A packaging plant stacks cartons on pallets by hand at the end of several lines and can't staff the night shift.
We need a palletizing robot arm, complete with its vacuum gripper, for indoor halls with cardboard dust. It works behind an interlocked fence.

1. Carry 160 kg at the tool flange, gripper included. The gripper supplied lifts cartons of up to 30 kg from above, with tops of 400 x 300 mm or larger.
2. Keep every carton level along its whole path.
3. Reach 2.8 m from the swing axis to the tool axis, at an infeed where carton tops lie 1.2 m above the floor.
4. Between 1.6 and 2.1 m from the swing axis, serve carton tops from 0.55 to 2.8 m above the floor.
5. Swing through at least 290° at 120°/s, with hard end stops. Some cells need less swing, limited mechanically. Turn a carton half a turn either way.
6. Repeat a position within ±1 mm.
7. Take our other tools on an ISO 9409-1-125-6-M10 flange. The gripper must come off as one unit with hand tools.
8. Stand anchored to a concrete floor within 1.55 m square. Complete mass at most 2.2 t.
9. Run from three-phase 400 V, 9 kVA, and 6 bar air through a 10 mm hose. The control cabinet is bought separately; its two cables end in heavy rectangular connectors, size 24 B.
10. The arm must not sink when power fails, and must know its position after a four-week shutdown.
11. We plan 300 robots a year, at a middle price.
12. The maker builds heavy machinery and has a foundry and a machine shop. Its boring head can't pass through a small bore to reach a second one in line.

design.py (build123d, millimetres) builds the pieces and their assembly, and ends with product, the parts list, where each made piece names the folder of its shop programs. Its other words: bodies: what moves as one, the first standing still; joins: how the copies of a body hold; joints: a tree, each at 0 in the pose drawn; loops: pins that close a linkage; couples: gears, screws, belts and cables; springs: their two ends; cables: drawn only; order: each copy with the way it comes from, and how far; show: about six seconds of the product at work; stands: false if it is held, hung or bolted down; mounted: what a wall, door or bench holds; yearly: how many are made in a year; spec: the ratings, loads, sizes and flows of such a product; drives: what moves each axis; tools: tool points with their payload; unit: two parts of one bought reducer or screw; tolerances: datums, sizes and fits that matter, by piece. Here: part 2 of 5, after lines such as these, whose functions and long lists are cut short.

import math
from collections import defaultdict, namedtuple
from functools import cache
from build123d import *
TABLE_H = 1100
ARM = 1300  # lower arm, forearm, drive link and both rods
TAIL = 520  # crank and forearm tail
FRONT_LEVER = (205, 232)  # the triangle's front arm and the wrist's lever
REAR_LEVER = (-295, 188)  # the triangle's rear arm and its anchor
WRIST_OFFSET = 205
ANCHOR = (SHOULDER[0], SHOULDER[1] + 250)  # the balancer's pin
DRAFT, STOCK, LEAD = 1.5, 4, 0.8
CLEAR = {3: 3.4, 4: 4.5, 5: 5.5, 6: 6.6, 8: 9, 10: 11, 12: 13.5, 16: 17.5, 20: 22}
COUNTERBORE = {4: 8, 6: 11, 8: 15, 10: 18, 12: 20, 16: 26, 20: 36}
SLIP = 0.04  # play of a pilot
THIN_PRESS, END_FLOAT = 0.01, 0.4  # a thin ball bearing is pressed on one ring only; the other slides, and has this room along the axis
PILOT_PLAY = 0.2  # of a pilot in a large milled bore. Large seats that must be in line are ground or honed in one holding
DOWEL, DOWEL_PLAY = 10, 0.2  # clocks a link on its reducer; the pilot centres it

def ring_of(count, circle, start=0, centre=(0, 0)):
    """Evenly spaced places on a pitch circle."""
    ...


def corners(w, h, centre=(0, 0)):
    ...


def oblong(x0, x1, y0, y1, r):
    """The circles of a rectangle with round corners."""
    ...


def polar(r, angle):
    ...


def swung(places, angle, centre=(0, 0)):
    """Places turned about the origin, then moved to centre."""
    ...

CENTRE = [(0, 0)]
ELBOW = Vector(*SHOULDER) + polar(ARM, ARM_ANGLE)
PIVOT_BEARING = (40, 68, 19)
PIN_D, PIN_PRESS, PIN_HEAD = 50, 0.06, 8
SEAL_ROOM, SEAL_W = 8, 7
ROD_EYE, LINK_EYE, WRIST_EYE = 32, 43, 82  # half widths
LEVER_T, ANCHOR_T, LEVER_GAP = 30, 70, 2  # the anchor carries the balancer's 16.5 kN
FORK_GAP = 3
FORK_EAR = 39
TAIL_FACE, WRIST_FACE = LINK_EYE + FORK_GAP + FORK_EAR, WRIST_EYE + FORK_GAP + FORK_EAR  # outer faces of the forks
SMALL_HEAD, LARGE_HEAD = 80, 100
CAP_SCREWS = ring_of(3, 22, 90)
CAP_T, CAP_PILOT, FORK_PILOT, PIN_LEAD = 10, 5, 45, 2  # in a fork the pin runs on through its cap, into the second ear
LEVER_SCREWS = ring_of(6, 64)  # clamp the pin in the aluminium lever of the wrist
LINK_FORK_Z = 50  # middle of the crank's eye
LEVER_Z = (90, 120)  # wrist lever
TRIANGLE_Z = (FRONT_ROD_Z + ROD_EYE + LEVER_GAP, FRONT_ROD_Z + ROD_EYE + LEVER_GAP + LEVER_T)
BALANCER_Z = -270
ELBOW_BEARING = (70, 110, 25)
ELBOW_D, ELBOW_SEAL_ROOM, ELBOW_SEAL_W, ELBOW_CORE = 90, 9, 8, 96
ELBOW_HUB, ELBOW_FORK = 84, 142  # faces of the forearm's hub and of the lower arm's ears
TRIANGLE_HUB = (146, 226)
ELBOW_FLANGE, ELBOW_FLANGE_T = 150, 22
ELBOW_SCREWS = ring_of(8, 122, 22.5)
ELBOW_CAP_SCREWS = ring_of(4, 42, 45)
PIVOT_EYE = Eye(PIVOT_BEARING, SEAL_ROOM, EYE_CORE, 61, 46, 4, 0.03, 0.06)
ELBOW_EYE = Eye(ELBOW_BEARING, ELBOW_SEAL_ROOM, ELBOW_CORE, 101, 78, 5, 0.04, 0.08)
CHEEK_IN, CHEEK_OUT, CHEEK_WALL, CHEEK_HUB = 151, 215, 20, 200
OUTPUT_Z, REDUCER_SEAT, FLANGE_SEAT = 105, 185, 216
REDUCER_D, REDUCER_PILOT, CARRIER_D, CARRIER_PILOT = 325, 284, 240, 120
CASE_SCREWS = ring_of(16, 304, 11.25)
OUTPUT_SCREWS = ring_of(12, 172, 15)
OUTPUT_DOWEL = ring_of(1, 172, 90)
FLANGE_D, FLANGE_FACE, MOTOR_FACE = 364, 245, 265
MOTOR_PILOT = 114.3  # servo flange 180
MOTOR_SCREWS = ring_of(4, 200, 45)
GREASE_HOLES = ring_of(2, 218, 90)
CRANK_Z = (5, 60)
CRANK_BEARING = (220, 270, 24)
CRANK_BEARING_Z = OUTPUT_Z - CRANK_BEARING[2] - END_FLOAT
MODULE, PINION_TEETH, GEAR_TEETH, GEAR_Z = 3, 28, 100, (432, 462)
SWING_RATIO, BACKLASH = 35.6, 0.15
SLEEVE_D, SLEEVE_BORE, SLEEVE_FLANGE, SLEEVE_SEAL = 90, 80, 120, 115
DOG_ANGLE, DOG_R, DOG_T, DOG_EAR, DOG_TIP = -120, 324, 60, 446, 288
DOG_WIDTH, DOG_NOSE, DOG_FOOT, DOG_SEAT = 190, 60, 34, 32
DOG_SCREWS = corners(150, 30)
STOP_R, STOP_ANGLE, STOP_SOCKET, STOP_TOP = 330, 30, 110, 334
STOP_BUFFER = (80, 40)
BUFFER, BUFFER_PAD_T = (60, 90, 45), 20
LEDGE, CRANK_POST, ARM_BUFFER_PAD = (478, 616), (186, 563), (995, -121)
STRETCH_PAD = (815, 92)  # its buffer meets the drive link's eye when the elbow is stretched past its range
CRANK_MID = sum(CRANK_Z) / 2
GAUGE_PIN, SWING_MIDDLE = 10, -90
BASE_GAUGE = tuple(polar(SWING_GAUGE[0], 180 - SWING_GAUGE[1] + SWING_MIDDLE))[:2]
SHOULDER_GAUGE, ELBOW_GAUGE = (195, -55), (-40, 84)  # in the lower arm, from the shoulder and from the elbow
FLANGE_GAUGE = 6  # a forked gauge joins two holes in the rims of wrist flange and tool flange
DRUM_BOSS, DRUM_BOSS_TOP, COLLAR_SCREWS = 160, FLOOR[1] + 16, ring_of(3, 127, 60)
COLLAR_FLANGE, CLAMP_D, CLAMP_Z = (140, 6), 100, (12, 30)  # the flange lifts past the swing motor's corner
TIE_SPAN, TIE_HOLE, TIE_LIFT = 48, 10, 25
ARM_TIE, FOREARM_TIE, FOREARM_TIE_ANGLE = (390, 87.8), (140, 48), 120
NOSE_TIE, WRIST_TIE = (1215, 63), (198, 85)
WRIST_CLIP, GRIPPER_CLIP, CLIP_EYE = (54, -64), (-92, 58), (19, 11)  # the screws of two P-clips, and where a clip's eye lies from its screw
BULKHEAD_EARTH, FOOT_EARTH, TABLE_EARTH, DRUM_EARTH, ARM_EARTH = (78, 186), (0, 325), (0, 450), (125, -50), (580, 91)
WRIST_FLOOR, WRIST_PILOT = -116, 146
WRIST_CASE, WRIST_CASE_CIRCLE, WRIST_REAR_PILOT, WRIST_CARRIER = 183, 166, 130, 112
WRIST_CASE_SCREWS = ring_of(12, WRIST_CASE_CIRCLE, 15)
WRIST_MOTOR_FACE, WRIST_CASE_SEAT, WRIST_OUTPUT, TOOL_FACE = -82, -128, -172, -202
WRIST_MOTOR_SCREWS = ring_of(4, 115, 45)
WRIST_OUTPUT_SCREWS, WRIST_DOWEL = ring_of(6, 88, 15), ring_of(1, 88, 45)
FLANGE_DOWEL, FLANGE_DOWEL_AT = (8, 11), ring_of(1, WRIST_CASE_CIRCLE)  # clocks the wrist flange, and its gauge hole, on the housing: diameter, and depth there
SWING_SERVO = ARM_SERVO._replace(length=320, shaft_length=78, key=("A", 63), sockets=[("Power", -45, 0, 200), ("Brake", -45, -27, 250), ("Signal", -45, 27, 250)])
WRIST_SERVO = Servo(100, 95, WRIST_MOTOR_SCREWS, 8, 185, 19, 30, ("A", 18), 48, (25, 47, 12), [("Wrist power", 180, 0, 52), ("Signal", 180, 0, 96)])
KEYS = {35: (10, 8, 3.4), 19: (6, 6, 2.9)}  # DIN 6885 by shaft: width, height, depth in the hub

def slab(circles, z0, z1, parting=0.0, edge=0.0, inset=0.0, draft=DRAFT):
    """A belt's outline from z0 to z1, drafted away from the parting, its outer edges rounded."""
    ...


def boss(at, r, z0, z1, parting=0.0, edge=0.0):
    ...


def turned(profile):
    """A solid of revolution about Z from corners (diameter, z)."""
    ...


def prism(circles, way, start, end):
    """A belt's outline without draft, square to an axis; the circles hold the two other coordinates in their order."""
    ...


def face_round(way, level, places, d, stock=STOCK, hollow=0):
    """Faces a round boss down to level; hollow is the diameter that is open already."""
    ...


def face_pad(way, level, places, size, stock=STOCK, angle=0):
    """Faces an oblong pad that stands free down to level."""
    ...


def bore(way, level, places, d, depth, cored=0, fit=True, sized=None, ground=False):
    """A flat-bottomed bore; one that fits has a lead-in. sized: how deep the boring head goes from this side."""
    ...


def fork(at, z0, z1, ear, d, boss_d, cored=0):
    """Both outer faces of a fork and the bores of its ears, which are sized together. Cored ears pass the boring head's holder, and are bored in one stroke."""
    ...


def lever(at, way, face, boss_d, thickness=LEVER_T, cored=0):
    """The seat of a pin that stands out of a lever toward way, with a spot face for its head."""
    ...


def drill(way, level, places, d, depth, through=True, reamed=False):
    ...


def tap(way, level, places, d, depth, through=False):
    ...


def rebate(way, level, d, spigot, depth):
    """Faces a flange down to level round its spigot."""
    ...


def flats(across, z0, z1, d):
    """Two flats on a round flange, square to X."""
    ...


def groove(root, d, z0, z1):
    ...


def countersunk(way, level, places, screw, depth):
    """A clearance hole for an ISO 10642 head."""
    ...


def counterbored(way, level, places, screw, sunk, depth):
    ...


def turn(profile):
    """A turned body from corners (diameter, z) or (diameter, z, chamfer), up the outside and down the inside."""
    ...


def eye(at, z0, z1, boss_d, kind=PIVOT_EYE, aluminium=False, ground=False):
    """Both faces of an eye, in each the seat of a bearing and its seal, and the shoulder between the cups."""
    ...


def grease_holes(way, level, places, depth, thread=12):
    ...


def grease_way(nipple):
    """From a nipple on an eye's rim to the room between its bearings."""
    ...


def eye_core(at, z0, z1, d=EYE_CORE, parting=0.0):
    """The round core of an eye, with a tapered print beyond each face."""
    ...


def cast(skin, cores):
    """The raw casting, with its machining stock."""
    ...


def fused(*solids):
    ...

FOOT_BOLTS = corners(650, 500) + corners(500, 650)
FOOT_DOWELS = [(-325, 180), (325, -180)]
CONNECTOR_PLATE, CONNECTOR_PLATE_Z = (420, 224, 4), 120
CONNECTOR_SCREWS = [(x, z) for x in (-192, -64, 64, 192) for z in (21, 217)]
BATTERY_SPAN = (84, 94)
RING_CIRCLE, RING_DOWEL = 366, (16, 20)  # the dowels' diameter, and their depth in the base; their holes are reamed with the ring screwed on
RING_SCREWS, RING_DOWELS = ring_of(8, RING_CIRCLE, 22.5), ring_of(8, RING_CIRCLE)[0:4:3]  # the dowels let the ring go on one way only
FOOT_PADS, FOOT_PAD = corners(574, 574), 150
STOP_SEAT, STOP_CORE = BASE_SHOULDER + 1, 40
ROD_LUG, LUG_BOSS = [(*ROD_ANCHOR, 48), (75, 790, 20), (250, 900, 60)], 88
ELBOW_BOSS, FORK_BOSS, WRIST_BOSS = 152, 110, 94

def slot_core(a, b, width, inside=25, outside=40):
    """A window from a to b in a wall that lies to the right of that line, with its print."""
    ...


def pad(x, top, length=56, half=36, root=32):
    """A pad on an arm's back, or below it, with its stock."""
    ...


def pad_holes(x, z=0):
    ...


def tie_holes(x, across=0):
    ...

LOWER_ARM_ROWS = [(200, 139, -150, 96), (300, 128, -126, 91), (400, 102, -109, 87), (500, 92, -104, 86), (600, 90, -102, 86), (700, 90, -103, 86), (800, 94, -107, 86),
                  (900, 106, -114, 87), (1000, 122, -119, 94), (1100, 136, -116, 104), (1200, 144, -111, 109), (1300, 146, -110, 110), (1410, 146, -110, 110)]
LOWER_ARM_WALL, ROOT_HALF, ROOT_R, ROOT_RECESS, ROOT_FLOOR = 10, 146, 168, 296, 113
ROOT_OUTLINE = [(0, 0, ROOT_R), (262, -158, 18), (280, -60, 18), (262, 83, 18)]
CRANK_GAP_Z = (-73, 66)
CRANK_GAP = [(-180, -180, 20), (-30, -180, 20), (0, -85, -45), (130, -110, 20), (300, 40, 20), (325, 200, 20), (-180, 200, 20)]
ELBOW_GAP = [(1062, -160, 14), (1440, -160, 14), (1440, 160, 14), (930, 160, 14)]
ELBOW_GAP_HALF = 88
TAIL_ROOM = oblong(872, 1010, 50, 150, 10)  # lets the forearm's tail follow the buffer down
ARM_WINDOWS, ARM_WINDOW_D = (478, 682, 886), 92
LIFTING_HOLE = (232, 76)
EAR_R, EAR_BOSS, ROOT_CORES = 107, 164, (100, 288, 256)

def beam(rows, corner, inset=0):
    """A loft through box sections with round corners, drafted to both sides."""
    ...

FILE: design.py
@cache
def lower_arm_casting():
    trunk = (beam(LOWER_ARM_ROWS, 22) & slab([(ARM, 0, EAR_R), (100, 0, 330)], 4 - ELBOW_FORK, ELBOW_FORK - 4, edge=10)).solid()
    skin = fused(trunk, slab(ROOT_OUTLINE, -ROOT_HALF, ROOT_HALF, edge=6), boss((ARM, 0), EAR_BOSS / 2, -ELBOW_FORK - STOCK, ELBOW_FORK + STOCK),
                 pad(*ARM_BUFFER_PAD, length=BUFFER[0] + 4, half=BUFFER[1] / 2 + 2, root=20),
                 pad(*STRETCH_PAD, length=BUFFER[1] + 4, half=BUFFER[0] / 2 + 2, root=14), pad(*ARM_EARTH, length=30, half=15, root=12))
    skin = skin.cut(*[slab([(0, 0, ROOT_RECESS / 2 + 2)], *sorted((side * ROOT_FLOOR, side * 160)), parting=side * 160, edge=4) for side in (1, -1)]).solid()
    lifting_boss = prism([(*LIFTING_HOLE, 24), (LIFTING_HOLE[0] - 40, 140, 50)], "Z", -150, 150)
    root_room = slab(ROOT_OUTLINE, 14 - ROOT_HALF, ROOT_HALF - 14, inset=13).cut(prism([(0, 0, ROOT_R - 4)], "Z", -150, 150), lifting_boss)
    windows = [slot_core((x + 1, -108), (x - 1, -108), ARM_WINDOW_D) for x in ARM_WINDOWS]
    windows += [slot_core((x - 1, 86), (x + 1, 86), ARM_WINDOW_D) for x in ARM_WINDOWS[:2]]
    (near, far), (hole, crank_room, seat) = CRANK_GAP_Z, ROOT_CORES
    root_core = turned([(0, -170), (hole - 4, -170), (hole, -ROOT_FLOOR), (hole, near), (crank_room, near), (crank_room, far), (seat, far), (seat, ROOT_FLOOR), (seat - 4, 170), (0, 170)])
    room = fused(beam(LOWER_ARM_ROWS[:11], 12, LOWER_ARM_WALL + 1).cut(lifting_boss).solid(), root_room.solid(), *windows,
                 slab(CRANK_GAP, *CRANK_GAP_Z), slab(ELBOW_GAP, -ELBOW_GAP_HALF, ELBOW_GAP_HALF), slab(TAIL_ROOM, -ELBOW_HUB, ELBOW_HUB, edge=6),
                 root_core, eye_core((ARM, 0), -ELBOW_FORK, ELBOW_FORK, ELBOW_D - 10))
    return skin, [room]


def make_lower_arm():
    with BuildPart() as arm:
        cast(*lower_arm_casting())
        bore("-Z", -ROOT_FLOOR, CENTRE, CARRIER_D, ROOT_FLOOR - OUTPUT_Z, ROOT_CORES[0], ground=True)
        drill("-Z", -OUTPUT_Z, OUTPUT_DOWEL, DOWEL, DOWEL, through=False, reamed=True)
        tap("-Z", -OUTPUT_Z, OUTPUT_SCREWS, 16, OUTPUT_Z + CRANK_GAP_Z[0], through=True)
        bore("+Z", ROOT_FLOOR, CENTRE, CRANK_BEARING[1] - THIN_PRESS, ROOT_FLOOR - CRANK_BEARING_Z, ROOT_CORES[2], ground=True)
        fork((ARM, 0), -ELBOW_FORK, ELBOW_FORK, ELBOW_FORK - ELBOW_GAP_HALF, ELBOW_D, EAR_BOSS, ELBOW_D - 10)
        tap("-Z", -ELBOW_FORK, [(ARM + x, y) for x, y in ELBOW_SCREWS], 10, 27)
        for way, level in (("-Z", -ROOT_HALF), ("+Z", ROOT_HALF)):
            tap(way, level, [LIFTING_HOLE], 20, 32)
        face_pad("-Y", ARM_BUFFER_PAD[1], [(ARM_BUFFER_PAD[0], 0)], (BUFFER[0] + 8, BUFFER[1] + 8))
        tap("-Y", ARM_BUFFER_PAD[1], pad_holes(ARM_BUFFER_PAD[0]), 8, 22, through=True)
        drill("+Y", ARM_TIE[1], tie_holes(ARM_TIE[0]), TIE_HOLE, LOWER_ARM_WALL + 3)
        face_pad("+Y", STRETCH_PAD[1], [(STRETCH_PAD[0], 0)], (BUFFER[1] + 8, BUFFER[0] + 8))
        tap("+Y", STRETCH_PAD[1], swung(pad_holes(0), 90, (STRETCH_PAD[0], 0)), 8, 18, through=True)
        face_pad("+Y", ARM_EARTH[1], [(ARM_EARTH[0], 0)], (34, 34))
        tap("+Y", ARM_EARTH[1], [(ARM_EARTH[0], 0)], 6, 17, through=True)
        drill("-Z", -ROOT_HALF, [SHOULDER_GAUGE], GAUGE_PIN, 15, reamed=True)
        drill("-Z", 4 - ELBOW_FORK, swung([ELBOW_GAUGE], 0, (ARM, 0)), GAUGE_PIN, ELBOW_FORK - 4 - ELBOW_GAP_HALF, reamed=True)
    return arm.part


# ---- Crank, drive link, rods and triangle: ribbed iron castings

def pockets(outlines, face, floor):
    """Drafted pockets from a face down to the web."""
    mouth = face + math.copysign(0.5, face - floor)
    return [slab(outline, *sorted((mouth, floor)), parting=mouth, edge=3, draft=5) for outline in outlines]


LINK_END = 58
CRANK_OUTLINE = [(0, 0, 122), (TAIL, 0, LINK_END), (200, 42, 120)]
CRANK_POCKET = [(152, -66, 18), (432, -34, 14), (432, 58, 14), (200, 42, 100), (152, 112, 18)]
CRANK_CORE, CRANK_BOSS, LINK_BOSS, LINK_FORK_BOSS = 108, 236, 104, 108
CRANK_NIPPLE = ("+X", TAIL + LINK_END, (0, LINK_FORK_Z - 10), 28)


@cache
def crank_casting():
    low, high = CRANK_Z[0], CRANK_Z[1] - 2
    skin = fused(slab(CRANK_OUTLINE, low, high, CRANK_MID, edge=5), boss((0, 0), CRANK_BOSS / 2, CRANK_MID, CRANK_Z[1] + STOCK, CRANK_MID),
                 boss((TAIL, 0), LINK_BOSS / 2, LINK_FORK_Z - LINK_EYE - STOCK, LINK_FORK_Z + LINK_EYE + STOCK, CRANK_MID))
    skin = skin.cut(*pockets([CRANK_POCKET], low, CRANK_MID - 9), *pockets([CRANK_POCKET], high, CRANK_MID + 9)).solid()
    return skin, [eye_core((0, 0), CRANK_Z[0], CRANK_Z[1], CRANK_CORE), eye_core((TAIL, 0), LINK_FORK_Z - LINK_EYE, LINK_FORK_Z + LINK_EYE)]


def make_crank():
    with BuildPart() as crank:
        cast(*crank_casting())
        face_round("+Z", CRANK_Z[1], CENTRE, CRANK_BOSS + 6, hollow=CRANK_CORE)
        bore("+Z", CRANK_Z[1], CENTRE, CARRIER_PILOT + PILOT_PLAY, 8, CRANK_CORE)
        tap("+Z", CRANK_Z[1], OUTPUT_SCREWS, 16, 36)
        drill("+Z", CRANK_Z[1], OUTPUT_DOWEL, DOWEL + DOWEL_PLAY, 15, through=False)
        eye((TAIL, 0), LINK_FORK_Z - LINK_EYE, LINK_FORK_Z + LINK_EYE, LINK_BOSS)
        grease_way(CRANK_NIPPLE)
    return crank.part


LINK_HALF, LINK_WEB = 32, 6
LINK_OUTLINE = [(0, 0, 62), (235, -52, -100), (1085, -56, -100), (ARM, 0, LINK_END), (1110, 102, 60), (170, 112, 60)]
LINK_POCKETS = [oblong(172, 496, 60, 157, 10), oblong(520, 817, 59, 154, 10),
                [(851, 68, 10), (1085, -56, -113), (1205, 14, 10), (1240, 66, 10), (1110, 102, 47), (851, 142, 10)]]
LINK_GAP = [(-90, -100, 20), (230, -100, 20), (190, 8, 14), (20, 82, 20), (-90, 82, 20)]
LINK_NIPPLE = ("+X", ARM + LINK_END, (0, 0), 28)


@cache
def drive_link_casting():
    near, far = LINK_FORK_Z - TAIL_FACE, LINK_FORK_Z + TAIL_FACE
    skin = slab(LINK_OUTLINE, -LINK_HALF, LINK_HALF, edge=3)
    skin = skin.cut(*pockets(LINK_POCKETS, -LINK_HALF, -LINK_WEB), *pockets([oblong(226, 496, 60, 157, 10), *LINK_POCKETS[1:]], LINK_HALF, LINK_WEB)).solid()
    ear = slab([(0, 0, 60), (170, 112, 58)], 0, far - 3, edge=4).split(Plane((215, 0, LINK_HALF - 4), z_dir=(-100, 0, -85)))
    skin = fused(skin, ear.solid(), boss((0, 0), LINK_FORK_BOSS / 2, near - STOCK, far + STOCK), boss((ARM, 0), LINK_BOSS / 2, -LINK_EYE - STOCK, LINK_EYE + STOCK))
    skin = skin.cut(slab([(128, 106, 30), (182, 110, 42)], LINK_WEB, far + 2, far + 2, edge=6, draft=3)).solid()
    gap = LINK_EYE + FORK_GAP
    return skin, [slab(LINK_GAP, LINK_FORK_Z - gap, LINK_FORK_Z + gap), eye_core((ARM, 0), -LINK_EYE, LINK_EYE)]


def make_drive_link():
    with BuildPart() as link:
        cast(*drive_link_casting())
        fork((0, 0), LINK_FORK_Z - TAIL_FACE, LINK_FORK_Z + TAIL_FACE, FORK_EAR, PIN_D, LINK_FORK_BOSS)
        eye((ARM, 0), -LINK_EYE, LINK_EYE, LINK_BOSS)
        grease_way(LINK_NIPPLE)
    return link.part


ROD_HALF, ROD_WEB, ROD_BOSS, ROD_END = 22, 4.5, 45, 47
ROD_OUTLINE = [(0, 0, ROD_END), (200, -128, -150), (ARM - 200, -128, -150), (ARM, 0, ROD_END), (ARM - 180, -12, 100), (180, -12, 100)]
ROD_RIBS = [220 + k * (ARM - 440) / 3 for k in range(4)]
ROD_END_POCKET = [(70, -4, 7), (200, -128, -159), (205, 38, 7), (205, 72, 7), (180, -12, 91), (58, 46, 7)]
ROD_NIPPLES = [("-X", -ROD_END, (0, 0), 17), ("+X", ARM + ROD_END, (0, 0), 17)]


@cache
def levelling_rod_casting():
    outlines = [oblong(a + 8, b - 8, 31, 79, 7) for a, b in zip(ROD_RIBS, ROD_RIBS[1:])]
    outlines += [ROD_END_POCKET, [(ARM - x, y, r) for x, y, r in ROD_END_POCKET[::-1]]]
    skin = slab(ROD_OUTLINE, -ROD_HALF, ROD_HALF, edge=3).cut(*pockets(outlines, ROD_HALF, ROD_WEB), *pockets(outlines, -ROD_HALF, -ROD_WEB)).solid()
    skin = fused(skin, *[boss((x, 0), ROD_BOSS, -ROD_EYE - STOCK, ROD_EYE + STOCK) for x in (0, ARM)])
    return skin, [eye_core((x, 0), -ROD_EYE, ROD_EYE) for x in (0, ARM)]


def make_levelling_rod():
    with BuildPart() as rod:
        cast(*levelling_rod_casting())
        for x, nipple in zip((0, ARM), ROD_NIPPLES):
            eye((x, 0), -ROD_EYE, ROD_EYE, 2 * ROD_BOSS)
            grease_way(nipple)
    return rod.part


TRIANGLE_OUTLINE = [(0, 0, 78), (*FRONT_LEVER, 47), (-90, 620, -420), (*REAR_LEVER, 47)]
TRIANGLE_POCKET = [(88, 66, 12), (160, 178, 12), (-228, 172, 12), (-104, 44, 12), (0, 0, -92)]
TRIANGLE_MID, TRIANGLE_BOSS, TIP_BOSS = sum(TRIANGLE_Z) / 2, 144, 82
TRIANGLE_NIPPLE = ("-Y", -80, (0, sum(TRIANGLE_HUB) / 2), 30)  # on a pad of its own


@cache
def triangle_casting():
    low, high = TRIANGLE_Z[0] + 2, TRIANGLE_Z[1] - 2
    skin = slab(TRIANGLE_OUTLINE, low, high, TRIANGLE_MID, edge=4).cut(*pockets([TRIANGLE_POCKET], low, TRIANGLE_MID - 5), *pockets([TRIANGLE_POCKET], high, TRIANGLE_MID + 5)).solid()
    skin = fused(skin, boss((0, 0), TRIANGLE_BOSS / 2, TRIANGLE_HUB[0] - STOCK, TRIANGLE_HUB[1] + STOCK, TRIANGLE_MID),
                 slab(oblong(-11, 11, TRIANGLE_NIPPLE[1], -60, 4), TRIANGLE_NIPPLE[2][1] - 11, high - 2, TRIANGLE_MID, edge=2),
                 *[boss(at, TIP_BOSS / 2, TRIANGLE_Z[0] - STOCK, TRIANGLE_Z[1] + STOCK, TRIANGLE_MID) for at in (FRONT_LEVER, REAR_LEVER)])
    return skin, [eye_core((0, 0), *TRIANGLE_HUB, ELBOW_CORE)]


def make_triangle():
    with BuildPart() as triangle:
        cast(*triangle_casting())
        eye((0, 0), *TRIANGLE_HUB, TRIANGLE_BOSS, ELBOW_EYE, ground=True)
        grease_way(TRIANGLE_NIPPLE)
        for at in (FRONT_LEVER, REAR_LEVER):
            face_round("-Z", TRIANGLE_Z[0], [at], TIP_BOSS + 8)
            face_round("+Z", TRIANGLE_Z[1], [at], TIP_BOSS + 8)
            bore("-Z", TRIANGLE_Z[0], [at], PIN_D, LEVER_T / 2, sized=0)
            bore("+Z", TRIANGLE_Z[1], [at], PIN_D, LEVER_T / 2 + 1, sized=LEVER_T)
    return triangle.part


# ---- Wrist housing: an open tub whose far wall rises to the levelling lever

WRIST_HALF, WRIST_WALL, WRIST_NOSE = 117, 12, 198
WRIST_OUTLINE = [(0, 4, 72), (0, -130, -55), (72, WRIST_FLOOR + 9, 14), (330, WRIST_FLOOR + 9, 14), (320, 170, 30), (*FRONT_LEVER, 50), (0, 180, -98)]
WRIST_SCOOP = [(142, -110, 80), (142, -200, 80), (330, -200, 20), (330, 64, 20), (250, 64, 20)]  # height, across
WRIST_WINDOW, WRIST_FRONT_SLOT = [(194, -18, 37), (116, -18, 37)], ((312, 100), (312, -38))
WRIST_DECK = -88
EAR_HOLES = [(-14, 64), (14, 64)]  # take a bracket for the user's lines


@cache
def wrist_casting():
    skin = (slab(WRIST_OUTLINE, -WRIST_HALF, WRIST_HALF, edge=5) & prism([(WRIST_NOSE, 0, WRIST_HALF + 3), (-200, 0, 200)], "Y", -150, 320)).solid()
    skin = fused(skin, boss((0, 0), FORK_BOSS / 2, -WRIST_FACE - STOCK, WRIST_FACE + STOCK), boss(FRONT_LEVER, LUG_BOSS / 2, LEVER_Z[0] - STOCK, LEVER_Z[1] + STOCK, LEVER_Z[0] - STOCK))
    inner, gap = WRIST_HALF - WRIST_WALL, WRIST_EYE + FORK_GAP
    tub = prism([(WRIST_NOSE, 0, inner), (-200, 0, inner)], "Y", WRIST_DECK, 320)
    tub = tub.cut(prism([(0, 4, 66), (0, -100, 66)], "Z", -130, 130), boss(FRONT_LEVER, LUG_BOSS / 2, LEVER_Z[0] - STOCK, 130, 130)).solids().sort_by(SortBy.VOLUME)[-1]
    fork_gap = prism(oblong(-100, 100, -150, 100, 8), "Z", -gap, gap)
    scoop = prism(WRIST_SCOOP, "X", -20, 350).cut(prism([(0, 4, 73)], "Z", -300, -80)).solid()
    side_windows, front_window = prism(WRIST_WINDOW, "Z", -140, 140), slot_core(*WRIST_FRONT_SLOT, 72)
    room = fused(tub, fork_gap, scoop, side_windows, front_window, prism([(WRIST_OFFSET, 0, WRIST_PILOT / 2 - STOCK)], "Y", -150, 0))
    return skin, [room]


def make_wrist_housing():
    with BuildPart() as housing:
        cast(*wrist_casting())
        fork((0, 0), -WRIST_FACE, WRIST_FACE, FORK_EAR, PIN_D, FORK_BOSS)
        lever(FRONT_LEVER, "+Z", LEVER_Z[1], LUG_BOSS)
        tap("+Z", LEVER_Z[1], swung(LEVER_SCREWS, 0, FRONT_LEVER), 6, LEVER_T, through=True)
        drill("+Z", WRIST_HALF, tie_holes(*WRIST_TIE), TIE_HOLE, WRIST_WALL + 1)
        tap("-Z", -WRIST_HALF, [WRIST_CLIP], 6, 14)
        tap("-Z", -WRIST_HALF, EAR_HOLES, 5, 10)
        face_pad("-Y", WRIST_FLOOR, [(190, 0)], (270, 240), STOCK + 1)
        bore("-Y", WRIST_FLOOR, [(WRIST_OFFSET, 0)], WRIST_PILOT, WRIST_DECK - WRIST_FLOOR + 1, WRIST_PILOT - 2 * STOCK)
        tap("-Y", WRIST_FLOOR, [(WRIST_OFFSET + x, z) for x, z in WRIST_CASE_SCREWS], 8, 21)
        drill("-Y", WRIST_FLOOR, swung(FLANGE_DOWEL_AT, 0, (WRIST_OFFSET, 0)), *FLANGE_DOWEL, through=False, reamed=True)
    return housing.part


# ---- Table: square tube and plate

TOP, TOP_T, PLATE_T, TOP_HOLE = 1290, 25, 20, (520, 400, 100)
TOP_SEAT = TOP_T - 2  # four seats for the foot, milled to one plane after welding
TUBE, TUBE_WALL, TUBE_CORNER = 150, 6, 12
LEG_SPAN, BEAM_SPAN = 1126, 564
LEG, RAIL = TABLE_H - TOP_SEAT - PLATE_T, LEG_SPAN - TUBE
TABLE_FOOT, ANCHOR_HOLES = 250, corners(196, 196)


def make_table_top():
    with BuildPart() as top:
        with BuildSketch():
            RectangleRounded(TOP, TOP, 10)
            RectangleRounded(*TOP_HOLE, mode=Mode.SUBTRACT)
        extrude(amount=TOP_T)
        tap("+Z", TOP_T, FOOT_BOLTS, 20, TOP_T, through=True)
        tap("+Z", TOP_T, [TABLE_EARTH], 6, 14)
        face_round("+Z", TOP_SEAT, FOOT_PADS, FOOT_PAD + 46, TOP_T - TOP_SEAT)
        drill("+Z", TOP_T, FOOT_DOWELS, 20, TOP_T, reamed=True)
    return top.part


def square_tube(length, vents):
    with BuildPart() as tube:
        with BuildSketch():
            RectangleRounded(TUBE, TUBE, TUBE_CORNER)
            RectangleRounded(TUBE - 2 * TUBE_WALL, TUBE - 2 * TUBE_WALL, TUBE_CORNER - TUBE_WALL, mode=Mode.SUBTRACT)
        extrude(amount=length)
        if vents:
            drill("-Y", -TUBE / 2, vents, 8, TUBE_WALL)
    return tube.part


def make_table_leg():
    return square_tube(LEG, [])


def make_table_rail():
    return square_tube(RAIL, [(0, RAIL / 2)])


def make_table_foot():
    with BuildPart() as foot:
        with BuildSketch():
            RectangleRounded(TABLE_FOOT, TABLE_FOOT, 12)
            with Locations(*ANCHOR_HOLES, *CENTRE):
                Circle(CLEAR[20] / 2, mode=Mode.SUBTRACT)
        extrude(amount=PLATE_T)
    return foot.part


# ---- Stops. The notched ring on the base takes the cams of a cell that needs less swing

RING_D, RING_BORE, RING_T, NOTCHES, NOTCH = 575, 336, 25, 24, (40, 30)
RING_HOLES = ring_of(NOTCHES, 530, 180 / NOTCHES)
BACK_PIN = CHEEK_OUT - 1 - CHEEK_IN + STOP_BUFFER[1]


def make_stop_ring():
    with BuildPart() as ring:
        with BuildSketch() as outline:
            Circle(RING_D / 2)
            with PolarLocations(RING_D / 2, NOTCHES):
                RectangleRounded(2 * NOTCH[1], NOTCH[0], 13, mode=Mode.SUBTRACT)
            fillet([v for v in outline.vertices() if Vector(v).length > RING_D / 2 - 1], 4)
            Circle(RING_BORE / 2, mode=Mode.SUBTRACT)
        extrude(amount=RING_T)
        counterbored("+Z", RING_T, RING_SCREWS, 10, 11, RING_T)
        tap("+Z", RING_T, RING_HOLES, 10, RING_T, through=True)
        drill("+Z", RING_T, RING_DOWELS, RING_DOWEL[0], RING_T, reamed=True)
        drill("+Z", RING_T, swung([BASE_GAUGE], -STOP_ANGLE), GAUGE_PIN + 2, RING_T)
    return ring.part


def plain_pin(d, length):
    with BuildPart() as pin:
        turn([(0, 0), (d, 0, PIN_LEAD), (d, length, PIN_LEAD), (0, length)])
    return pin.part


def make_stop_pin():
    return plain_pin(PIN_D, STOP_TOP - STOP_SEAT + STOP_SOCKET)


def make_back_stop_pin():
    return plain_pin(PIN_D + PIN_PRESS, BACK_PIN)


def dog_blank():
    """A T with stock on its back."""
    nose, wing, neck, back = DOG_NOSE / 2, DOG_WIDTH / 2, DOG_EAR - DOG_FOOT, DOG_EAR + STOCK
    with BuildSketch(mode=Mode.PRIVATE) as outline:
        Polygon((-nose, DOG_TIP), (nose, DOG_TIP), (nose, neck), (wing, neck), (wing, back), (-wing, back), (-wing, neck), (-nose, neck), align=None)
        fillet([v for v in outline.vertices().group_by(Axis.Y)[1] if abs(v.X) < wing - 1], 28)
        fillet(outline.vertices().group_by(Axis.Y)[0], 8)
    return outline.face()


def make_stop_dog():
    holes = swung(DOG_SCREWS, 0, (0, DOG_T / 2))
    with BuildPart() as dog:
        extrude(dog_blank(), DOG_T, dir=(0, 0, 1))
        face_pad("+Y", DOG_EAR, [(0, DOG_T / 2)], (DOG_WIDTH + 4, DOG_T + 4))
        drill("+Y", DOG_EAR, holes, CLEAR[16], DOG_FOOT)
        drill("+Y", DOG_EAR, [(0, DOG_T / 2)], 20, 21, through=False, reamed=True)
        bore("-Y", DOG_EAR - DOG_FOOT, holes, COUNTERBORE[16], DOG_FOOT - DOG_SEAT, fit=False)
    return dog.part


# ---- Connector plate, battery cover and battery board

SOCKETS = [(-152, 0), (-60, 0)]
SOCKET_WINDOW, SOCKET_SCREWS = (36, 112), corners(32, 130)  # heavy-duty connector, size 24 B
AIR_INLET, EARTH_SCREW = (110, -55), (50, -70)
BOARD_PLUGS, CELL_Y = [(x, 24) for x in (-18, -6, 6, 18)], -14
HOLDER_PEGS = [(-23.25, CELL_Y + 6), (23.25, CELL_Y - 6)]  # holder for an AA cell
COVER, BOARD, BOARD_SCREWS, STANDOFF = (100, 110, 2), (62, 72, 1.6), corners(52, 62), (4.2, 10)


def make_connector_plate():
    width, height, thickness = CONNECTOR_PLATE
    with BuildPart() as plate:
        with BuildSketch():
            RectangleRounded(width, height, 4)
            with Locations(*[(x, z - CONNECTOR_PLATE_Z) for x, z in CONNECTOR_SCREWS]):
                Circle(CLEAR[6] / 2, mode=Mode.SUBTRACT)
            with Locations(*SOCKETS):
                RectangleRounded(*SOCKET_WINDOW, 2, mode=Mode.SUBTRACT)
            with Locations(AIR_INLET):
                Circle(16.5 / 2, mode=Mode.SUBTRACT)
        extrude(amount=thickness)
        tap("+Z", thickness, [(x + u, y + v) for x, y in SOCKETS for u, v in SOCKET_SCREWS], 4, thickness, through=True)
        tap("+Z", thickness, [EARTH_SCREW], 6, thickness, through=True)
    return plate.part


def make_battery_cover():
    with BuildPart() as cover:
        with BuildSketch():
            RectangleRounded(*COVER[:2], 6)
            with Locations(*corners(*BATTERY_SPAN)):
                Circle(CLEAR[4] / 2, mode=Mode.SUBTRACT)
        extrude(amount=COVER[2])
        drill("+Z", COVER[2], BOARD_SCREWS, STANDOFF[0], COVER[2])
    return cover.part


def make_battery_board():
    with BuildPart() as board:
        with BuildSketch():
            Rectangle(*BOARD[:2])
            with Locations(*BOARD_SCREWS):
                Circle(1.6, mode=Mode.SUBTRACT)
            with Locations(*HOLDER_PEGS):
                Circle(1.32, mode=Mode.SUBTRACT)
        extrude(amount=BOARD[2])
    return board.part


# ---- Swing drive: cable sleeve, harness collar and pinion

SLEEVE_FOOT, SLEEVE_COLLAR, SLEEVE_LENGTH, SLEEVE_GROOVE = 5.9, (95.9, 30), 232, (91.2, 16, 20)
LINER_WALL, LINER_PRESS, LINER_DROP = 2, 0.2, 38  # the liner stands out below the base's deck
PINION_LENGTH, PINION_WIDTH, PINION_HUB, SET_SCREW_Z = 76, 34, 62, 54

def make_cable_sleeve():
    collar, collar_z = SLEEVE_COLLAR
    with BuildPart() as sleeve:
        turn([(SLEEVE_BORE, 0, 2), (SLEEVE_FLANGE - 0.2, 0, 0.5), (SLEEVE_FLANGE - 0.2, SLEEVE_FOOT, 0.5), (collar, SLEEVE_FOOT), (collar, collar_z, 1),
              (SLEEVE_D, collar_z), (SLEEVE_D, SLEEVE_LENGTH, 1.5), (SLEEVE_BORE, SLEEVE_LENGTH, 2)])
        groove(SLEEVE_GROOVE[0], collar, *SLEEVE_GROOVE[1:])
    return sleeve.part


def make_harness_collar():
    (flange, thickness), (seat, top) = COLLAR_FLANGE, CLAMP_Z
    with BuildPart() as collar:
        turn([(SLEEVE_D + 4, 0, 0.5), (flange, 0, 0.5), (flange, thickness, 1), (CLAMP_D + 12, thickness), (CLAMP_D + 12, top, 1), (CLAMP_D, top, 1), (CLAMP_D, seat), (SLEEVE_D + 4, seat)])
        drill("+Z", thickness, [(x, -z) for x, z in COLLAR_SCREWS], CLEAR[6], thickness)
    return collar.part


def gear_outline(teeth):
    """Involute teeth of 20 degrees, the first on X."""
    pressure, pitch = math.radians(20), MODULE * teeth / 2
    base, root, tip = pitch * math.cos(pressure), pitch - 1.25 * MODULE, pitch + MODULE

    def half_angle(r):
        roll = math.acos(min(base / r, 1))
        return math.degrees((math.pi * MODULE / 2 - BACKLASH) / 2 / pitch + math.tan(pressure) - pressure - math.tan(roll) + roll)

    radii, edges = [root + (tip - root) * k / 6 for k in range(7)], []
    for middle in [360 * k / teeth for k in range(teeth)]:
        rise, fall = [[polar(r, middle + side * half_angle(r)) for r in radii] for side in (-1, 1)]
        edges += [Edge.make_spline(rise), Edge.make_three_point_arc(rise[-1], polar(tip, middle), fall[-1]), Edge.make_spline(fall[::-1]),
                  Edge.make_three_point_arc(fall[0], polar(root, middle + 180 / teeth), polar(root, middle + 360 / teeth - half_angle(root)))]
    return Face(Wire(edges))


def keyway(shaft, z0, z1):
    """The room of a parallel key to DIN 6885 in a hub, on X."""
    width, _, depth = KEYS[shaft]
    return Pos(0, -width / 2, z0) * Solid.make_box(shaft / 2 + depth, width, z1 - z0)


def make_swing_pinion():
    tip, shaft = MODULE * (PINION_TEETH + 2), SWING_SERVO.shaft
    with BuildPart() as pinion:
        turn([(shaft, 0, 1), (tip, 0, 1), (tip, PINION_WIDTH, 1), (PINION_HUB, PINION_WIDTH), (PINION_HUB, PINION_LENGTH, 1), (shaft, PINION_LENGTH, 0.8)])
        extrude(gear_outline(PINION_TEETH), PINION_LENGTH, dir=(0, 0, 1), mode=Mode.INTERSECT)
        add(keyway(shaft, 0, PINION_LENGTH), mode=Mode.SUBTRACT)
        tap("+X", PINION_HUB / 2, [(0, SET_SCREW_Z)], 8, (PINION_HUB - shaft) / 2, through=True)
    return pinion.part


# ---- Shoulder: motor flanges and the hub of the crank

FLANGE_T, FLANGE_H, FLANGE_BOSS, FLANGE_ROOM = FLANGE_FACE - FLANGE_SEAT, MOTOR_FACE - FLANGE_SEAT, 264, (272, 18)
FLANGE_SEAL, FLANGE_HOLE, FLANGE_SUNK = (48, 68, 8), 56, 13
SCREW_BOSS = (16, 12)  # radius and level of the bosses that keep the motor's screws out of the grease
HUB_LENGTH, HUB_SHOULDER, HUB_BORE = OUTPUT_Z - CRANK_Z[1], 232, 100


@cache
def motor_flange_casting():
    skin = fused(boss((0, 0), FLANGE_D / 2, -STOCK, FLANGE_T, 6, edge=3), boss((0, 0), FLANGE_BOSS / 2, FLANGE_T - 2, FLANGE_H + STOCK, FLANGE_T - 2),
                 boss((0, 0), FLANGE_BOSS / 2 + 8, FLANGE_T - 2, FLANGE_T + 5, FLANGE_T - 2, edge=3))
    room = slab([(0, 0, FLANGE_ROOM[0] / 2)], -30, FLANGE_ROOM[1], 6, edge=4, draft=1).cut(*[boss(at, *SCREW_BOSS, FLANGE_T, FLANGE_T, edge=3) for at in MOTOR_SCREWS])
    return skin, [fused(room.solid(), eye_core((0, 0), FLANGE_ROOM[1], FLANGE_H, FLANGE_HOLE))]


def make_motor_flange():
    with BuildPart() as flange:
        cast(*motor_flange_casting())
        face_round("-Z", 0, CENTRE, FLANGE_D + 6, hollow=FLANGE_ROOM[0] - 2)
        bore("-Z", 0, CENTRE, REDUCER_PILOT, 11, FLANGE_ROOM[0] - 4)
        face_round("+Z", FLANGE_H, CENTRE, FLANGE_BOSS + 4, hollow=FLANGE_HOLE)
        bore("+Z", FLANGE_H, CENTRE, MOTOR_PILOT, 6, FLANGE_HOLE)
        bore("+Z", FLANGE_H - 6, CENTRE, FLANGE_SEAL[1], FLANGE_SEAL[2] + 2, FLANGE_HOLE)
        counterbored("+Z", FLANGE_T, CASE_SCREWS, 12, FLANGE_SUNK, FLANGE_T)
        tap("+Z", FLANGE_H, MOTOR_SCREWS, 12, 22)
        grease_holes("+Z", FLANGE_H, GREASE_HOLES, FLANGE_H - FLANGE_ROOM[1])
    return flange.part


def make_crank_hub():
    pilot, seat, shoulder = CARRIER_PILOT - SLIP, CRANK_BEARING[0] - SLIP, CRANK_BEARING_Z - END_FLOAT - CRANK_Z[1]
    with BuildPart() as hub:
        turn([(HUB_BORE, -6, 1), (pilot, -6, 0.8), (pilot, 0), (HUB_SHOULDER, 0, 1), (HUB_SHOULDER, shoulder, 0.5), (seat, shoulder),
              (seat, HUB_LENGTH, 1), (pilot, HUB_LENGTH), (pilot, HUB_LENGTH + 6, 0.8), (HUB_BORE, HUB_LENGTH + 6, 1)])
        drill("+Z", HUB_LENGTH, OUTPUT_SCREWS, CLEAR[16], HUB_LENGTH)
        drill("+Z", HUB_LENGTH, OUTPUT_DOWEL, DOWEL, HUB_LENGTH, reamed=True)
    return hub.part


# ---- Pins, caps and spacers of the pivots. Only heads and caps show

def pivot_pin(head, shoulder, eye_half, pilot=CAP_PILOT, screwed=()):
    """A pin that is pressed into a lever or an ear, and carries both bearings of an eye."""
    end = shoulder + 2 * (eye_half - SEAL_ROOM) + pilot
    with BuildPart() as pin:
        turn([(0, -PIN_HEAD), (head, -PIN_HEAD, 0.3 if screwed else 1.5), (head, 0, 0.5), (PIN_D + PIN_PRESS, 0), (PIN_D + PIN_PRESS, shoulder, 1), (PIVOT_BEARING[0], shoulder),
              (PIVOT_BEARING[0], end, PIN_LEAD), (0, end)])
        tap("+Z", end, CAP_SCREWS, 8, 23)
        if screwed:
            countersunk("-Z", -PIN_HEAD, screwed, 6, PIN_HEAD)
    return pin.part


def make_rod_pin():
    return pivot_pin(SMALL_HEAD, LEVER_T + LEVER_GAP + SEAL_ROOM, ROD_EYE)


def make_lever_pin():
    return pivot_pin(SMALL_HEAD + 1, LEVER_T + LEVER_GAP + SEAL_ROOM, ROD_EYE, screwed=LEVER_SCREWS)


def make_anchor_pin():
    return pivot_pin(SMALL_HEAD, ANCHOR_T + LEVER_GAP + SEAL_ROOM, ROD_EYE)


def make_link_pin():
    return pivot_pin(LARGE_HEAD, FORK_EAR + FORK_GAP + SEAL_ROOM, LINK_EYE, FORK_PILOT)


def make_wrist_pin():
    return pivot_pin(LARGE_HEAD, FORK_EAR + FORK_GAP + SEAL_ROOM, WRIST_EYE, FORK_PILOT)


Cap = namedtuple("Cap", "journal boss length head pattern screw pilot play", defaults=(CAP_PILOT, 0.1))
ROD_CAP = Cap(PIVOT_BEARING[0], PIN_D, SEAL_ROOM + 3, SMALL_HEAD, CAP_SCREWS, 8)
ANCHOR_CAP = ROD_CAP._replace(length=SEAL_ROOM + 1, head=PIN_D + 4)  # under the cover of the balancer's eye
FORK_CAP = Cap(PIVOT_BEARING[0], PIN_D, SEAL_ROOM + FORK_GAP + FORK_EAR + 1, LARGE_HEAD, CAP_SCREWS, 8, FORK_PILOT, SLIP)
ELBOW_CAP = Cap(ELBOW_BEARING[0], ELBOW_D, ELBOW_SEAL_ROOM + 4, 124, ELBOW_CAP_SCREWS, 10)


def pivot_cap(cap):
    """Clamps the bearings' cones against the pin's shoulder; the outer seal runs on its boss."""
    top, recess = cap.length + CAP_T, cap.pilot + 1
    with BuildPart() as part:
        turn([(0, recess), (cap.journal + cap.play, recess), (cap.journal + cap.play, 0, 0.5), (cap.boss - SLIP, 0, 0.8), (cap.boss - SLIP, cap.length),
              (cap.head, cap.length, 0.5), (cap.head, top, 1.5), (0, top)])
        counterbored("+Z", top, cap.pattern, cap.screw, cap.screw + 1, top - recess)
    return part.part


def make_rod_cap():
    return pivot_cap(ROD_CAP)


def make_anchor_cap():
    return pivot_cap(ANCHOR_CAP)


def make_fork_cap():
    return pivot_cap(FORK_CAP)


def make_elbow_cap():
    return pivot_cap(ELBOW_CAP)


def bush(bore_d, d, length, edge=0.5):
    with BuildPart() as ring:
        turn([(bore_d, 0, edge), (d, 0, edge), (d, length, edge), (bore_d, length, edge)])
    return ring.part


# Each spacer is turned 0.8 too long. At assembly the gap between its cones is measured in their eye, under the preload of 3 kN (6 at the elbow),
# and the spacer is ground to it: 0 to 0.64 over the length drawn. It then takes the rest of the cap screws' force
FITTING_STOCK = 0.8


def pivot_spacer(kind, eye_half):
    """Its slim ends clear the cages. Until the pin comes, its collar keeps it within 1 of the axis, which the pin's lead-in takes up."""
    (journal, _, width), end, room = kind.bearing, kind.spacer, kind.cage_room
    hole, collar, length = journal + 0.3, kind.shoulder - 2, 2 * (eye_half - kind.seal_room - width)
    with BuildPart() as spacer:
        turn([(hole, 0, 0.5), (end, 0), (end, room), (collar, room, 0.3), (collar, length - room, 0.3), (end, length - room), (end, length), (hole, length, 0.5)])
    return spacer.part


def make_rod_spacer():
    return pivot_spacer(PIVOT_EYE, ROD_EYE)


def make_link_spacer():
    return pivot_spacer(PIVOT_EYE, LINK_EYE)


def make_wrist_spacer():
    return pivot_spacer(PIVOT_EYE, WRIST_EYE)


def make_elbow_spacer():
    return pivot_spacer(ELBOW_EYE, ELBOW_HUB)


def make_triangle_spacer():
    return pivot_spacer(ELBOW_EYE, (TRIANGLE_HUB[1] - TRIANGLE_HUB[0]) / 2)


ELBOW_SHOULDER = ELBOW_HUB - ELBOW_SEAL_ROOM
ELBOW_END = TRIANGLE_HUB[1] - ELBOW_SEAL_ROOM + CAP_PILOT
STUB_SHOULDER, STUB_END, STUB_D = BALANCER_Z + ROD_EYE - SEAL_ROOM, BALANCER_Z - ROD_EYE + SEAL_ROOM - CAP_PILOT, 84


def make_elbow_sleeve():
    return bush(ELBOW_BEARING[0] + SLIP, ELBOW_D - SLIP, TRIANGLE_HUB[0] + ELBOW_SEAL_ROOM - ELBOW_SHOULDER, 0.8)


def make_elbow_shaft():
    """Carries forearm and triangle, and on its stub the balancer."""
    back, stub = -ELBOW_FORK - ELBOW_FLANGE_T, BALANCER_Z + ROD_EYE + 4
    with BuildPart() as shaft:
        turn([(0, STUB_END), (PIVOT_BEARING[0], STUB_END, PIN_LEAD), (PIVOT_BEARING[0], STUB_SHOULDER), (PIN_D, STUB_SHOULDER, 1), (PIN_D, stub), (STUB_D, stub, 3), (STUB_D, back, 2),
              (ELBOW_FLANGE, back, 2), (ELBOW_FLANGE, -ELBOW_FORK, 0.5), (ELBOW_D - SLIP / 2, -ELBOW_FORK), (ELBOW_D - SLIP / 2, -ELBOW_SHOULDER, 1),
              (ELBOW_BEARING[0], -ELBOW_SHOULDER), (ELBOW_BEARING[0], ELBOW_END, PIN_LEAD), (0, ELBOW_END)])
        counterbored("-Z", back, ELBOW_SCREWS, 10, 11, ELBOW_FLANGE_T)
        tap("-Z", STUB_END, CAP_SCREWS, 8, 21)
        tap("+Z", ELBOW_END, ELBOW_CAP_SCREWS, 10, 23)
    return shaft.part


# ---- Balancer: its rod pulls a piston against two springs. Lengths run from the elbow toward the anchor

BARREL, BARREL_WALL, HONING_STOCK, BARREL_ENDS = 220, 7, 0.5, (120, 916)
BARREL_BORE = BARREL - 2 * BARREL_WALL + HONING_STOCK  # honed after the collars are welded on
COLLAR_D, COLLAR_L, COLLAR_SEAT, COLLAR_FLATS = 248, 96, 50, 236
BARREL_SCREWS = ring_of(8, 226, 22.5)
LID_T, LID_SPIGOT, HEAD_SEAT, BREATHER_AT = 24, 6, 98, (0, 70)
PISTON_ROD, ROD_THREAD, ROD_NECK, ROD_LENGTH, ROD_ENDS = 45, 30, 95, 742, (70, 36)
CHROME_ROOM, NUT_THREAD, HEAD_BOSS, ROD_EYE_BOSS = 0.1, 38, 98, 92
PISTON_T, PISTON_HUB, SPRING_HUB = 22, 14, 112
SPRING_STEP = (153, 6)  # centres the outer spring, and is the inner one's seat
# Free, the inner spring would bow 11. An acetal guide, which it clamps to the piston, keeps it within 2 of the axis and so off the outer one
SPRING_GUIDE = (90, 110, 340)
GUIDE_STRIP, BAND_PLAY = 1.5, 0.2
GUIDE_BAND, BAND_Z = (BARREL_BORE - BAND_PLAY - 2 * GUIDE_STRIP, 9.7), -19  # carries the piston in the honed tube
TUBE_SPIGOT, LID_NIPPLE = BARREL - 0.8, [(-43, 0)]
GUIDE_BUSH, WIPER = (PISTON_ROD, 55, 45), (PISTON_ROD, 60, 7)
Spring = namedtuple("Spring", "wire outer coils free")
# Hot-coiled and peened, with ground ends, of opposite hands, 5 to 16.5 kN together. Over the stroke their shear stress goes from 205 to 545 and from 70 to 430 MPa
OUTER_SPRING, INNER_SPRING = Spring(22, 198, 15.5, 868), Spring(17, 148, 20.5, 752)
EYE_NECK_D, EYE_LOCK_X = 62, -78
HEAD_NIPPLE, ROD_EYE_NIPPLE = ("-X", -HEAD_BOSS / 2, (0, 0), 19), ("+X", ROD_EYE_BOSS / 2, (0, 0), 16)
EYE_COVER, EYE_COVER_SCREWS = (15, 3, 66), ring_of(4, 80, 45)  # height, roof and room of the cover on the rod's eye
HEAD_RIB = [(14, 32, 7), (HEAD_SEAT + 3, 70, 7)]  # one above and one below the neck
BALANCER_SPAN = (Vector(*ANCHOR) - ELBOW).length
PISTON_FACE = BALANCER_SPAN - ROD_NECK - ROD_LENGTH - PISTON_HUB
LID_FACE = BARREL_ENDS[1] - LID_SPIGOT
SPRING_ENDS = {OUTER_SPRING: (PISTON_FACE - SPRING_STEP[1], LID_FACE), INNER_SPRING: (PISTON_FACE, LID_FACE - SPRING_STEP[1])}
BARREL_LENGTH = BARREL_ENDS[1] - BARREL_ENDS[0] - 2 * COLLAR_SEAT


@cache
def balancer_head_casting():
    back, front = HEAD_SEAT - 5, BARREL_ENDS[0] + LID_SPIGOT + 5
    disc = slab(oblong(back, front, -140, 140, 3), -COLLAR_FLATS / 2, COLLAR_FLATS / 2 + STOCK) & prism([(0, 0, COLLAR_D / 2)], "X", back - 5, front + 5)
    rib = (slab(HEAD_RIB, -112, 112) & prism([(32, -12, 8), (back + 8, -84, 8), (back + 8, 84, 8), (32, 12, 8)], "Y", 0, 100)).solid()
    flat_rib = slab([(0, 0, 46), (back + 8, -92, 10), (back + 8, 92, 10)], -11, 11, edge=4)
    neck = slab(oblong(0, back + 18, -22, 22, 10), -27, 27, edge=6)
    skin = fused(disc.solid(), rib, rib.mirror(Plane.XZ), flat_rib, neck, boss((0, 0), HEAD_BOSS / 2, -ROD_EYE - STOCK, ROD_EYE + STOCK))
    return skin, [eye_core((0, 0), -ROD_EYE, ROD_EYE)]


def make_balancer_head():
    seat = BARREL_ENDS[0]
    with BuildPart() as head:
        cast(*balancer_head_casting())
        eye((0, 0), -ROD_EYE, ROD_EYE, HEAD_BOSS)
        grease_way(HEAD_NIPPLE)
        face_pad("+Z", COLLAR_FLATS / 2, [(HEAD_SEAT + 14, 0)], (48, 84))
        face_round("+X", seat + LID_SPIGOT, CENTRE, COLLAR_D + 4, stock=5)
        rebate("+X", seat, COLLAR_D + 4, BARREL_BORE - 0.1, LID_SPIGOT)
        drill("+X", seat, BARREL_SCREWS, CLEAR[10], seat - HEAD_SEAT)
        bore("-X", HEAD_SEAT - 5, [*BARREL_SCREWS, BREATHER_AT], COUNTERBORE[10], 5, fit=False)
        tap("-X", HEAD_SEAT, [BREATHER_AT], 10, seat + LID_SPIGOT - HEAD_SEAT, through=True)
    return head.part


def make_balancer_tube():
    spigot = COLLAR_L - COLLAR_SEAT + 1
    with BuildPart() as tube:
        turn([(BARREL_BORE, 0), (TUBE_SPIGOT, 0), (TUBE_SPIGOT, spigot), (BARREL, spigot), (BARREL, BARREL_LENGTH - spigot), (TUBE_SPIGOT, BARREL_LENGTH - spigot),
              (TUBE_SPIGOT, BARREL_LENGTH), (BARREL_BORE, BARREL_LENGTH)])
    return tube.part


def make_balancer_collar():
    socket = TUBE_SPIGOT + PILOT_PLAY
    with BuildPart() as collar:
        turn([(socket, 0, 1), (COLLAR_D, 0, 5), (COLLAR_D, COLLAR_L, 1), (BARREL_BORE, COLLAR_L, 1), (BARREL_BORE, COLLAR_L - COLLAR_SEAT), (socket, COLLAR_L - COLLAR_SEAT)])
        for way, level in (("+X", COLLAR_FLATS / 2), ("-X", -COLLAR_FLATS / 2)):
            face_pad(way, level, [(0, COLLAR_L / 2)], (80, COLLAR_L + 4), (COLLAR_D - COLLAR_FLATS) / 2)
        tap("+Z", COLLAR_L, BARREL_SCREWS, 10, 21)
    return collar.part


def make_balancer_lid():
    spigot, hub_end, floor = BARREL_BORE - 0.1, -36, LID_T - WIPER[2] - 1
    with BuildPart() as lid:
        turn([(GUIDE_BUSH[1], hub_end, 1), (SPRING_HUB, hub_end, 4), (SPRING_HUB, -LID_SPIGOT - SPRING_STEP[1]), (SPRING_STEP[0], -LID_SPIGOT - SPRING_STEP[1], 1),
              (SPRING_STEP[0], -LID_SPIGOT), (spigot, -LID_SPIGOT, 0.8), (spigot, 0), (COLLAR_D, 0, 0.5), (COLLAR_D, LID_T, 1.5),
              (WIPER[1], LID_T, 0.5), (WIPER[1], floor), (PISTON_ROD + 2, floor), (PISTON_ROD + 2, hub_end + GUIDE_BUSH[2]), (GUIDE_BUSH[1], hub_end + GUIDE_BUSH[2])])
        flats(COLLAR_FLATS, 0, LID_T, COLLAR_D)
        counterbored("+Z", LID_T, BARREL_SCREWS, 10, 2, LID_T)
        grease_holes("+Z", LID_T, LID_NIPPLE, LID_T - hub_end)
    return lid.part


def make_balancer_rod():
    d, (inner, outer) = PISTON_ROD - CHROME_ROOM, ROD_ENDS
    with BuildPart() as rod:
        turn([(0, -inner), (ROD_THREAD, -inner, 1.5), (ROD_THREAD, 0), (d, 0, 0.5), (d, ROD_LENGTH, 1.5), (ROD_THREAD, ROD_LENGTH), (ROD_THREAD, ROD_LENGTH + outer, 1.5), (0, ROD_LENGTH + outer)])
        groove(ROD_THREAD - 3, ROD_THREAD, ROD_LENGTH, ROD_LENGTH + 5)
    return rod.part


def make_balancer_piston():
    d, hole, hub = BARREL_BORE - 1.2, ROD_THREAD + 0.1, SPRING_GUIDE[0] - 0.6
    with BuildPart() as piston:
        turn([(hole, -PISTON_T, 0.5), (d, -PISTON_T, 0.5), (d, -SPRING_STEP[1], 0.5), (hub, -SPRING_STEP[1]), (hub, PISTON_HUB, 2), (hole, PISTON_HUB, 1)])
        groove(GUIDE_BAND[0], d, BAND_Z, BAND_Z + GUIDE_BAND[1] + 0.2)
        drill("+Z", PISTON_HUB, ring_of(4, 68, 45), 12, PISTON_T + PISTON_HUB)
    return piston.part


def make_spring_guide():
    """The coils run onto it over a long taper."""
    (hole, d, length), (flange, thickness) = SPRING_GUIDE, SPRING_STEP
    with BuildPart() as guide:
        turn([(hole, -thickness, 1), (flange, -thickness, 0.5), (flange, 0, 1), (SPRING_HUB, 0, 1), (SPRING_HUB, PISTON_HUB), (d, PISTON_HUB + 4),
              (d, length - 24), (d - 12, length), (hole, length, 0.5)])
    return guide.part


@cache
def rod_eye_casting():
    neck = Rot(0, -90, 0) * turned([(0, 0), (EYE_NECK_D, 0), (EYE_NECK_D, ROD_NECK - 3), (56, ROD_NECK + 3), (0, ROD_NECK + STOCK)])
    return fused(boss((0, 0), ROD_EYE_BOSS / 2, -ROD_EYE - STOCK, ROD_EYE + STOCK), neck), [eye_core((0, 0), -ROD_EYE, ROD_EYE)]


def make_rod_eye():
    with BuildPart() as rod_eye:
        cast(*rod_eye_casting())
        eye((0, 0), -ROD_EYE, ROD_EYE, ROD_EYE_BOSS)
        grease_way(ROD_EYE_NIPPLE)
        tap("-Z", -ROD_EYE, EYE_COVER_SCREWS, 4, 12)
        face_round("-X", -ROD_NECK, CENTRE, 66)
        tap("-X", -ROD_NECK, CENTRE, ROD_THREAD, ROD_ENDS[1] + 4)
        tap("-Y", -EYE_NECK_D / 2, [(EYE_LOCK_X, 0)], 8, (EYE_NECK_D - ROD_THREAD) / 2 + 1, through=True)
    return rod_eye.part


def make_eye_cover():
    """Old grease leaves by the hole in its rim."""
    height, roof, room = EYE_COVER
    with BuildPart() as cover:
        turn([(0, height - roof), (room, height - roof), (room, 0, 0.5), (ROD_EYE_BOSS, 0, 0.5), (ROD_EYE_BOSS, height, 1), (0, height)])
        counterbored("+Z", height, EYE_COVER_SCREWS, 4, 4, height)
        drill("+Y", ROD_EYE_BOSS / 2, [(0, (height - roof) / 2)], 5, (ROD_EYE_BOSS - room) / 2)
    return cover.part


def coil_spring(spring):
    with BuildPart() as coil:
        with BuildSketch():
            Circle(spring.outer / 2)
            Circle(spring.outer / 2 - spring.wire, mode=Mode.SUBTRACT)
        extrude(amount=SPRING_ENDS[spring][1] - SPRING_ENDS[spring][0])
    return coil.part


def make_outer_spring():
    return coil_spring(OUTER_SPRING)


def make_inner_spring():
    return coil_spring(INNER_SPRING)


# ---- Wrist drive, tool flange and gripper; Z is up from the wrist pivot

WRIST_SEAL, WRIST_GREASE = (30, 42, 7), ring_of(2, 116, 90)
TOOL_D, TOOL_PILOT, TOOL_SUNK = 160, 80, 21  # sinks the screw heads deeper than the pilot's 8
TOOL_CIRCLE = ring_of(12, 125)
TOOL_DOWELS, TOOL_SCREWS = TOOL_CIRCLE[::6], TOOL_CIRCLE[1:6] + TOOL_CIRCLE[7:]
ADAPTER_T, PLATE_PILOT, GRIPPER_PLATE = 10, 63, (230, 264, 12)
BAR, BAR_END, FOAM_T, BAR_Y = (344, 130, 42), 8, 10, 68
BAR_SCREWS = corners(190, 84)
# The gripper goes on and off as a unit, by the six screws of ISO 9409-1-125-6-M10. A sleeve through bar and foam leads to each
GRIPPER_SCREWS, ADAPTER_SCREWS = TOOL_CIRCLE[1::2], ring_of(2, 90)
BAR_SLEEVES = [(x, y - BAR_Y) for x, y in GRIPPER_SCREWS[:3]]
VALVES, VALVE_SCREWS = [(x, 106) for x in (20, -52)], [(-16, 0), (16, 0)]


def make_wrist_flange():
    pilot, recess, top = WRIST_PILOT - PILOT_PLAY, WRIST_CASE_SEAT + 7, WRIST_MOTOR_FACE
    with BuildPart() as flange:
        turn([(WRIST_REAR_PILOT, WRIST_CASE_SEAT, 0.8), (WRIST_CASE, WRIST_CASE_SEAT, 0.5), (WRIST_CASE, WRIST_FLOOR, 0.5), (pilot, WRIST_FLOOR), (pilot, top, 0.8),
              (WRIST_SERVO.pilot, top, 0.8), (WRIST_SERVO.pilot, top - 6), (WRIST_SEAL[1], top - 6, 0.8), (WRIST_SEAL[1], top - 8 - WRIST_SEAL[2]), (34, top - 8 - WRIST_SEAL[2]),
              (34, recess + 6), (WRIST_REAR_PILOT - 6, recess + 6), (WRIST_REAR_PILOT - 6, recess), (WRIST_REAR_PILOT, recess)])
        drill("+Z", WRIST_FLOOR, WRIST_CASE_SCREWS, CLEAR[8], WRIST_FLOOR - WRIST_CASE_SEAT)
        drill("-Z", WRIST_CASE_SEAT, FLANGE_DOWEL_AT, FLANGE_DOWEL[0], WRIST_FLOOR - WRIST_CASE_SEAT, reamed=True)
        tap("+Z", top, WRIST_MOTOR_SCREWS, 8, 18)
        grease_holes("+Z", top, WRIST_GREASE, top - recess - 6)
        drill("-X", -WRIST_CASE / 2, [(0, (WRIST_CASE_SEAT + WRIST_FLOOR) / 2)], FLANGE_GAUGE, FLANGE_GAUGE, through=False, reamed=True)
    return flange.part


def make_tool_flange():
    rim, pilot = WRIST_OUTPUT + 4, WRIST_CARRIER
    with BuildPart() as flange:
        turn([(TOOL_PILOT, TOOL_FACE, 0.8), (TOOL_D, TOOL_FACE, 1), (TOOL_D, rim, 1), (pilot, rim, 0.5), (pilot, WRIST_OUTPUT), (40, WRIST_OUTPUT, 0.5), (40, TOOL_FACE + 8), (TOOL_PILOT, TOOL_FACE + 8)])
        counterbored("-Z", TOOL_FACE, WRIST_OUTPUT_SCREWS, 12, TOOL_SUNK, WRIST_OUTPUT - TOOL_FACE)
        tap("-Z", TOOL_FACE, TOOL_SCREWS, 10, 24)  # the gripper's screws reach 23 in
        drill("-Z", TOOL_FACE, TOOL_DOWELS, 10, 10, through=False, reamed=True)
        drill("+Z", WRIST_OUTPUT, WRIST_DOWEL, DOWEL, DOWEL, through=False, reamed=True)
        drill("-X", -TOOL_D / 2, [(0, WRIST_OUTPUT - 4)], FLANGE_GAUGE, FLANGE_GAUGE, through=False, reamed=True)
    return flange.part
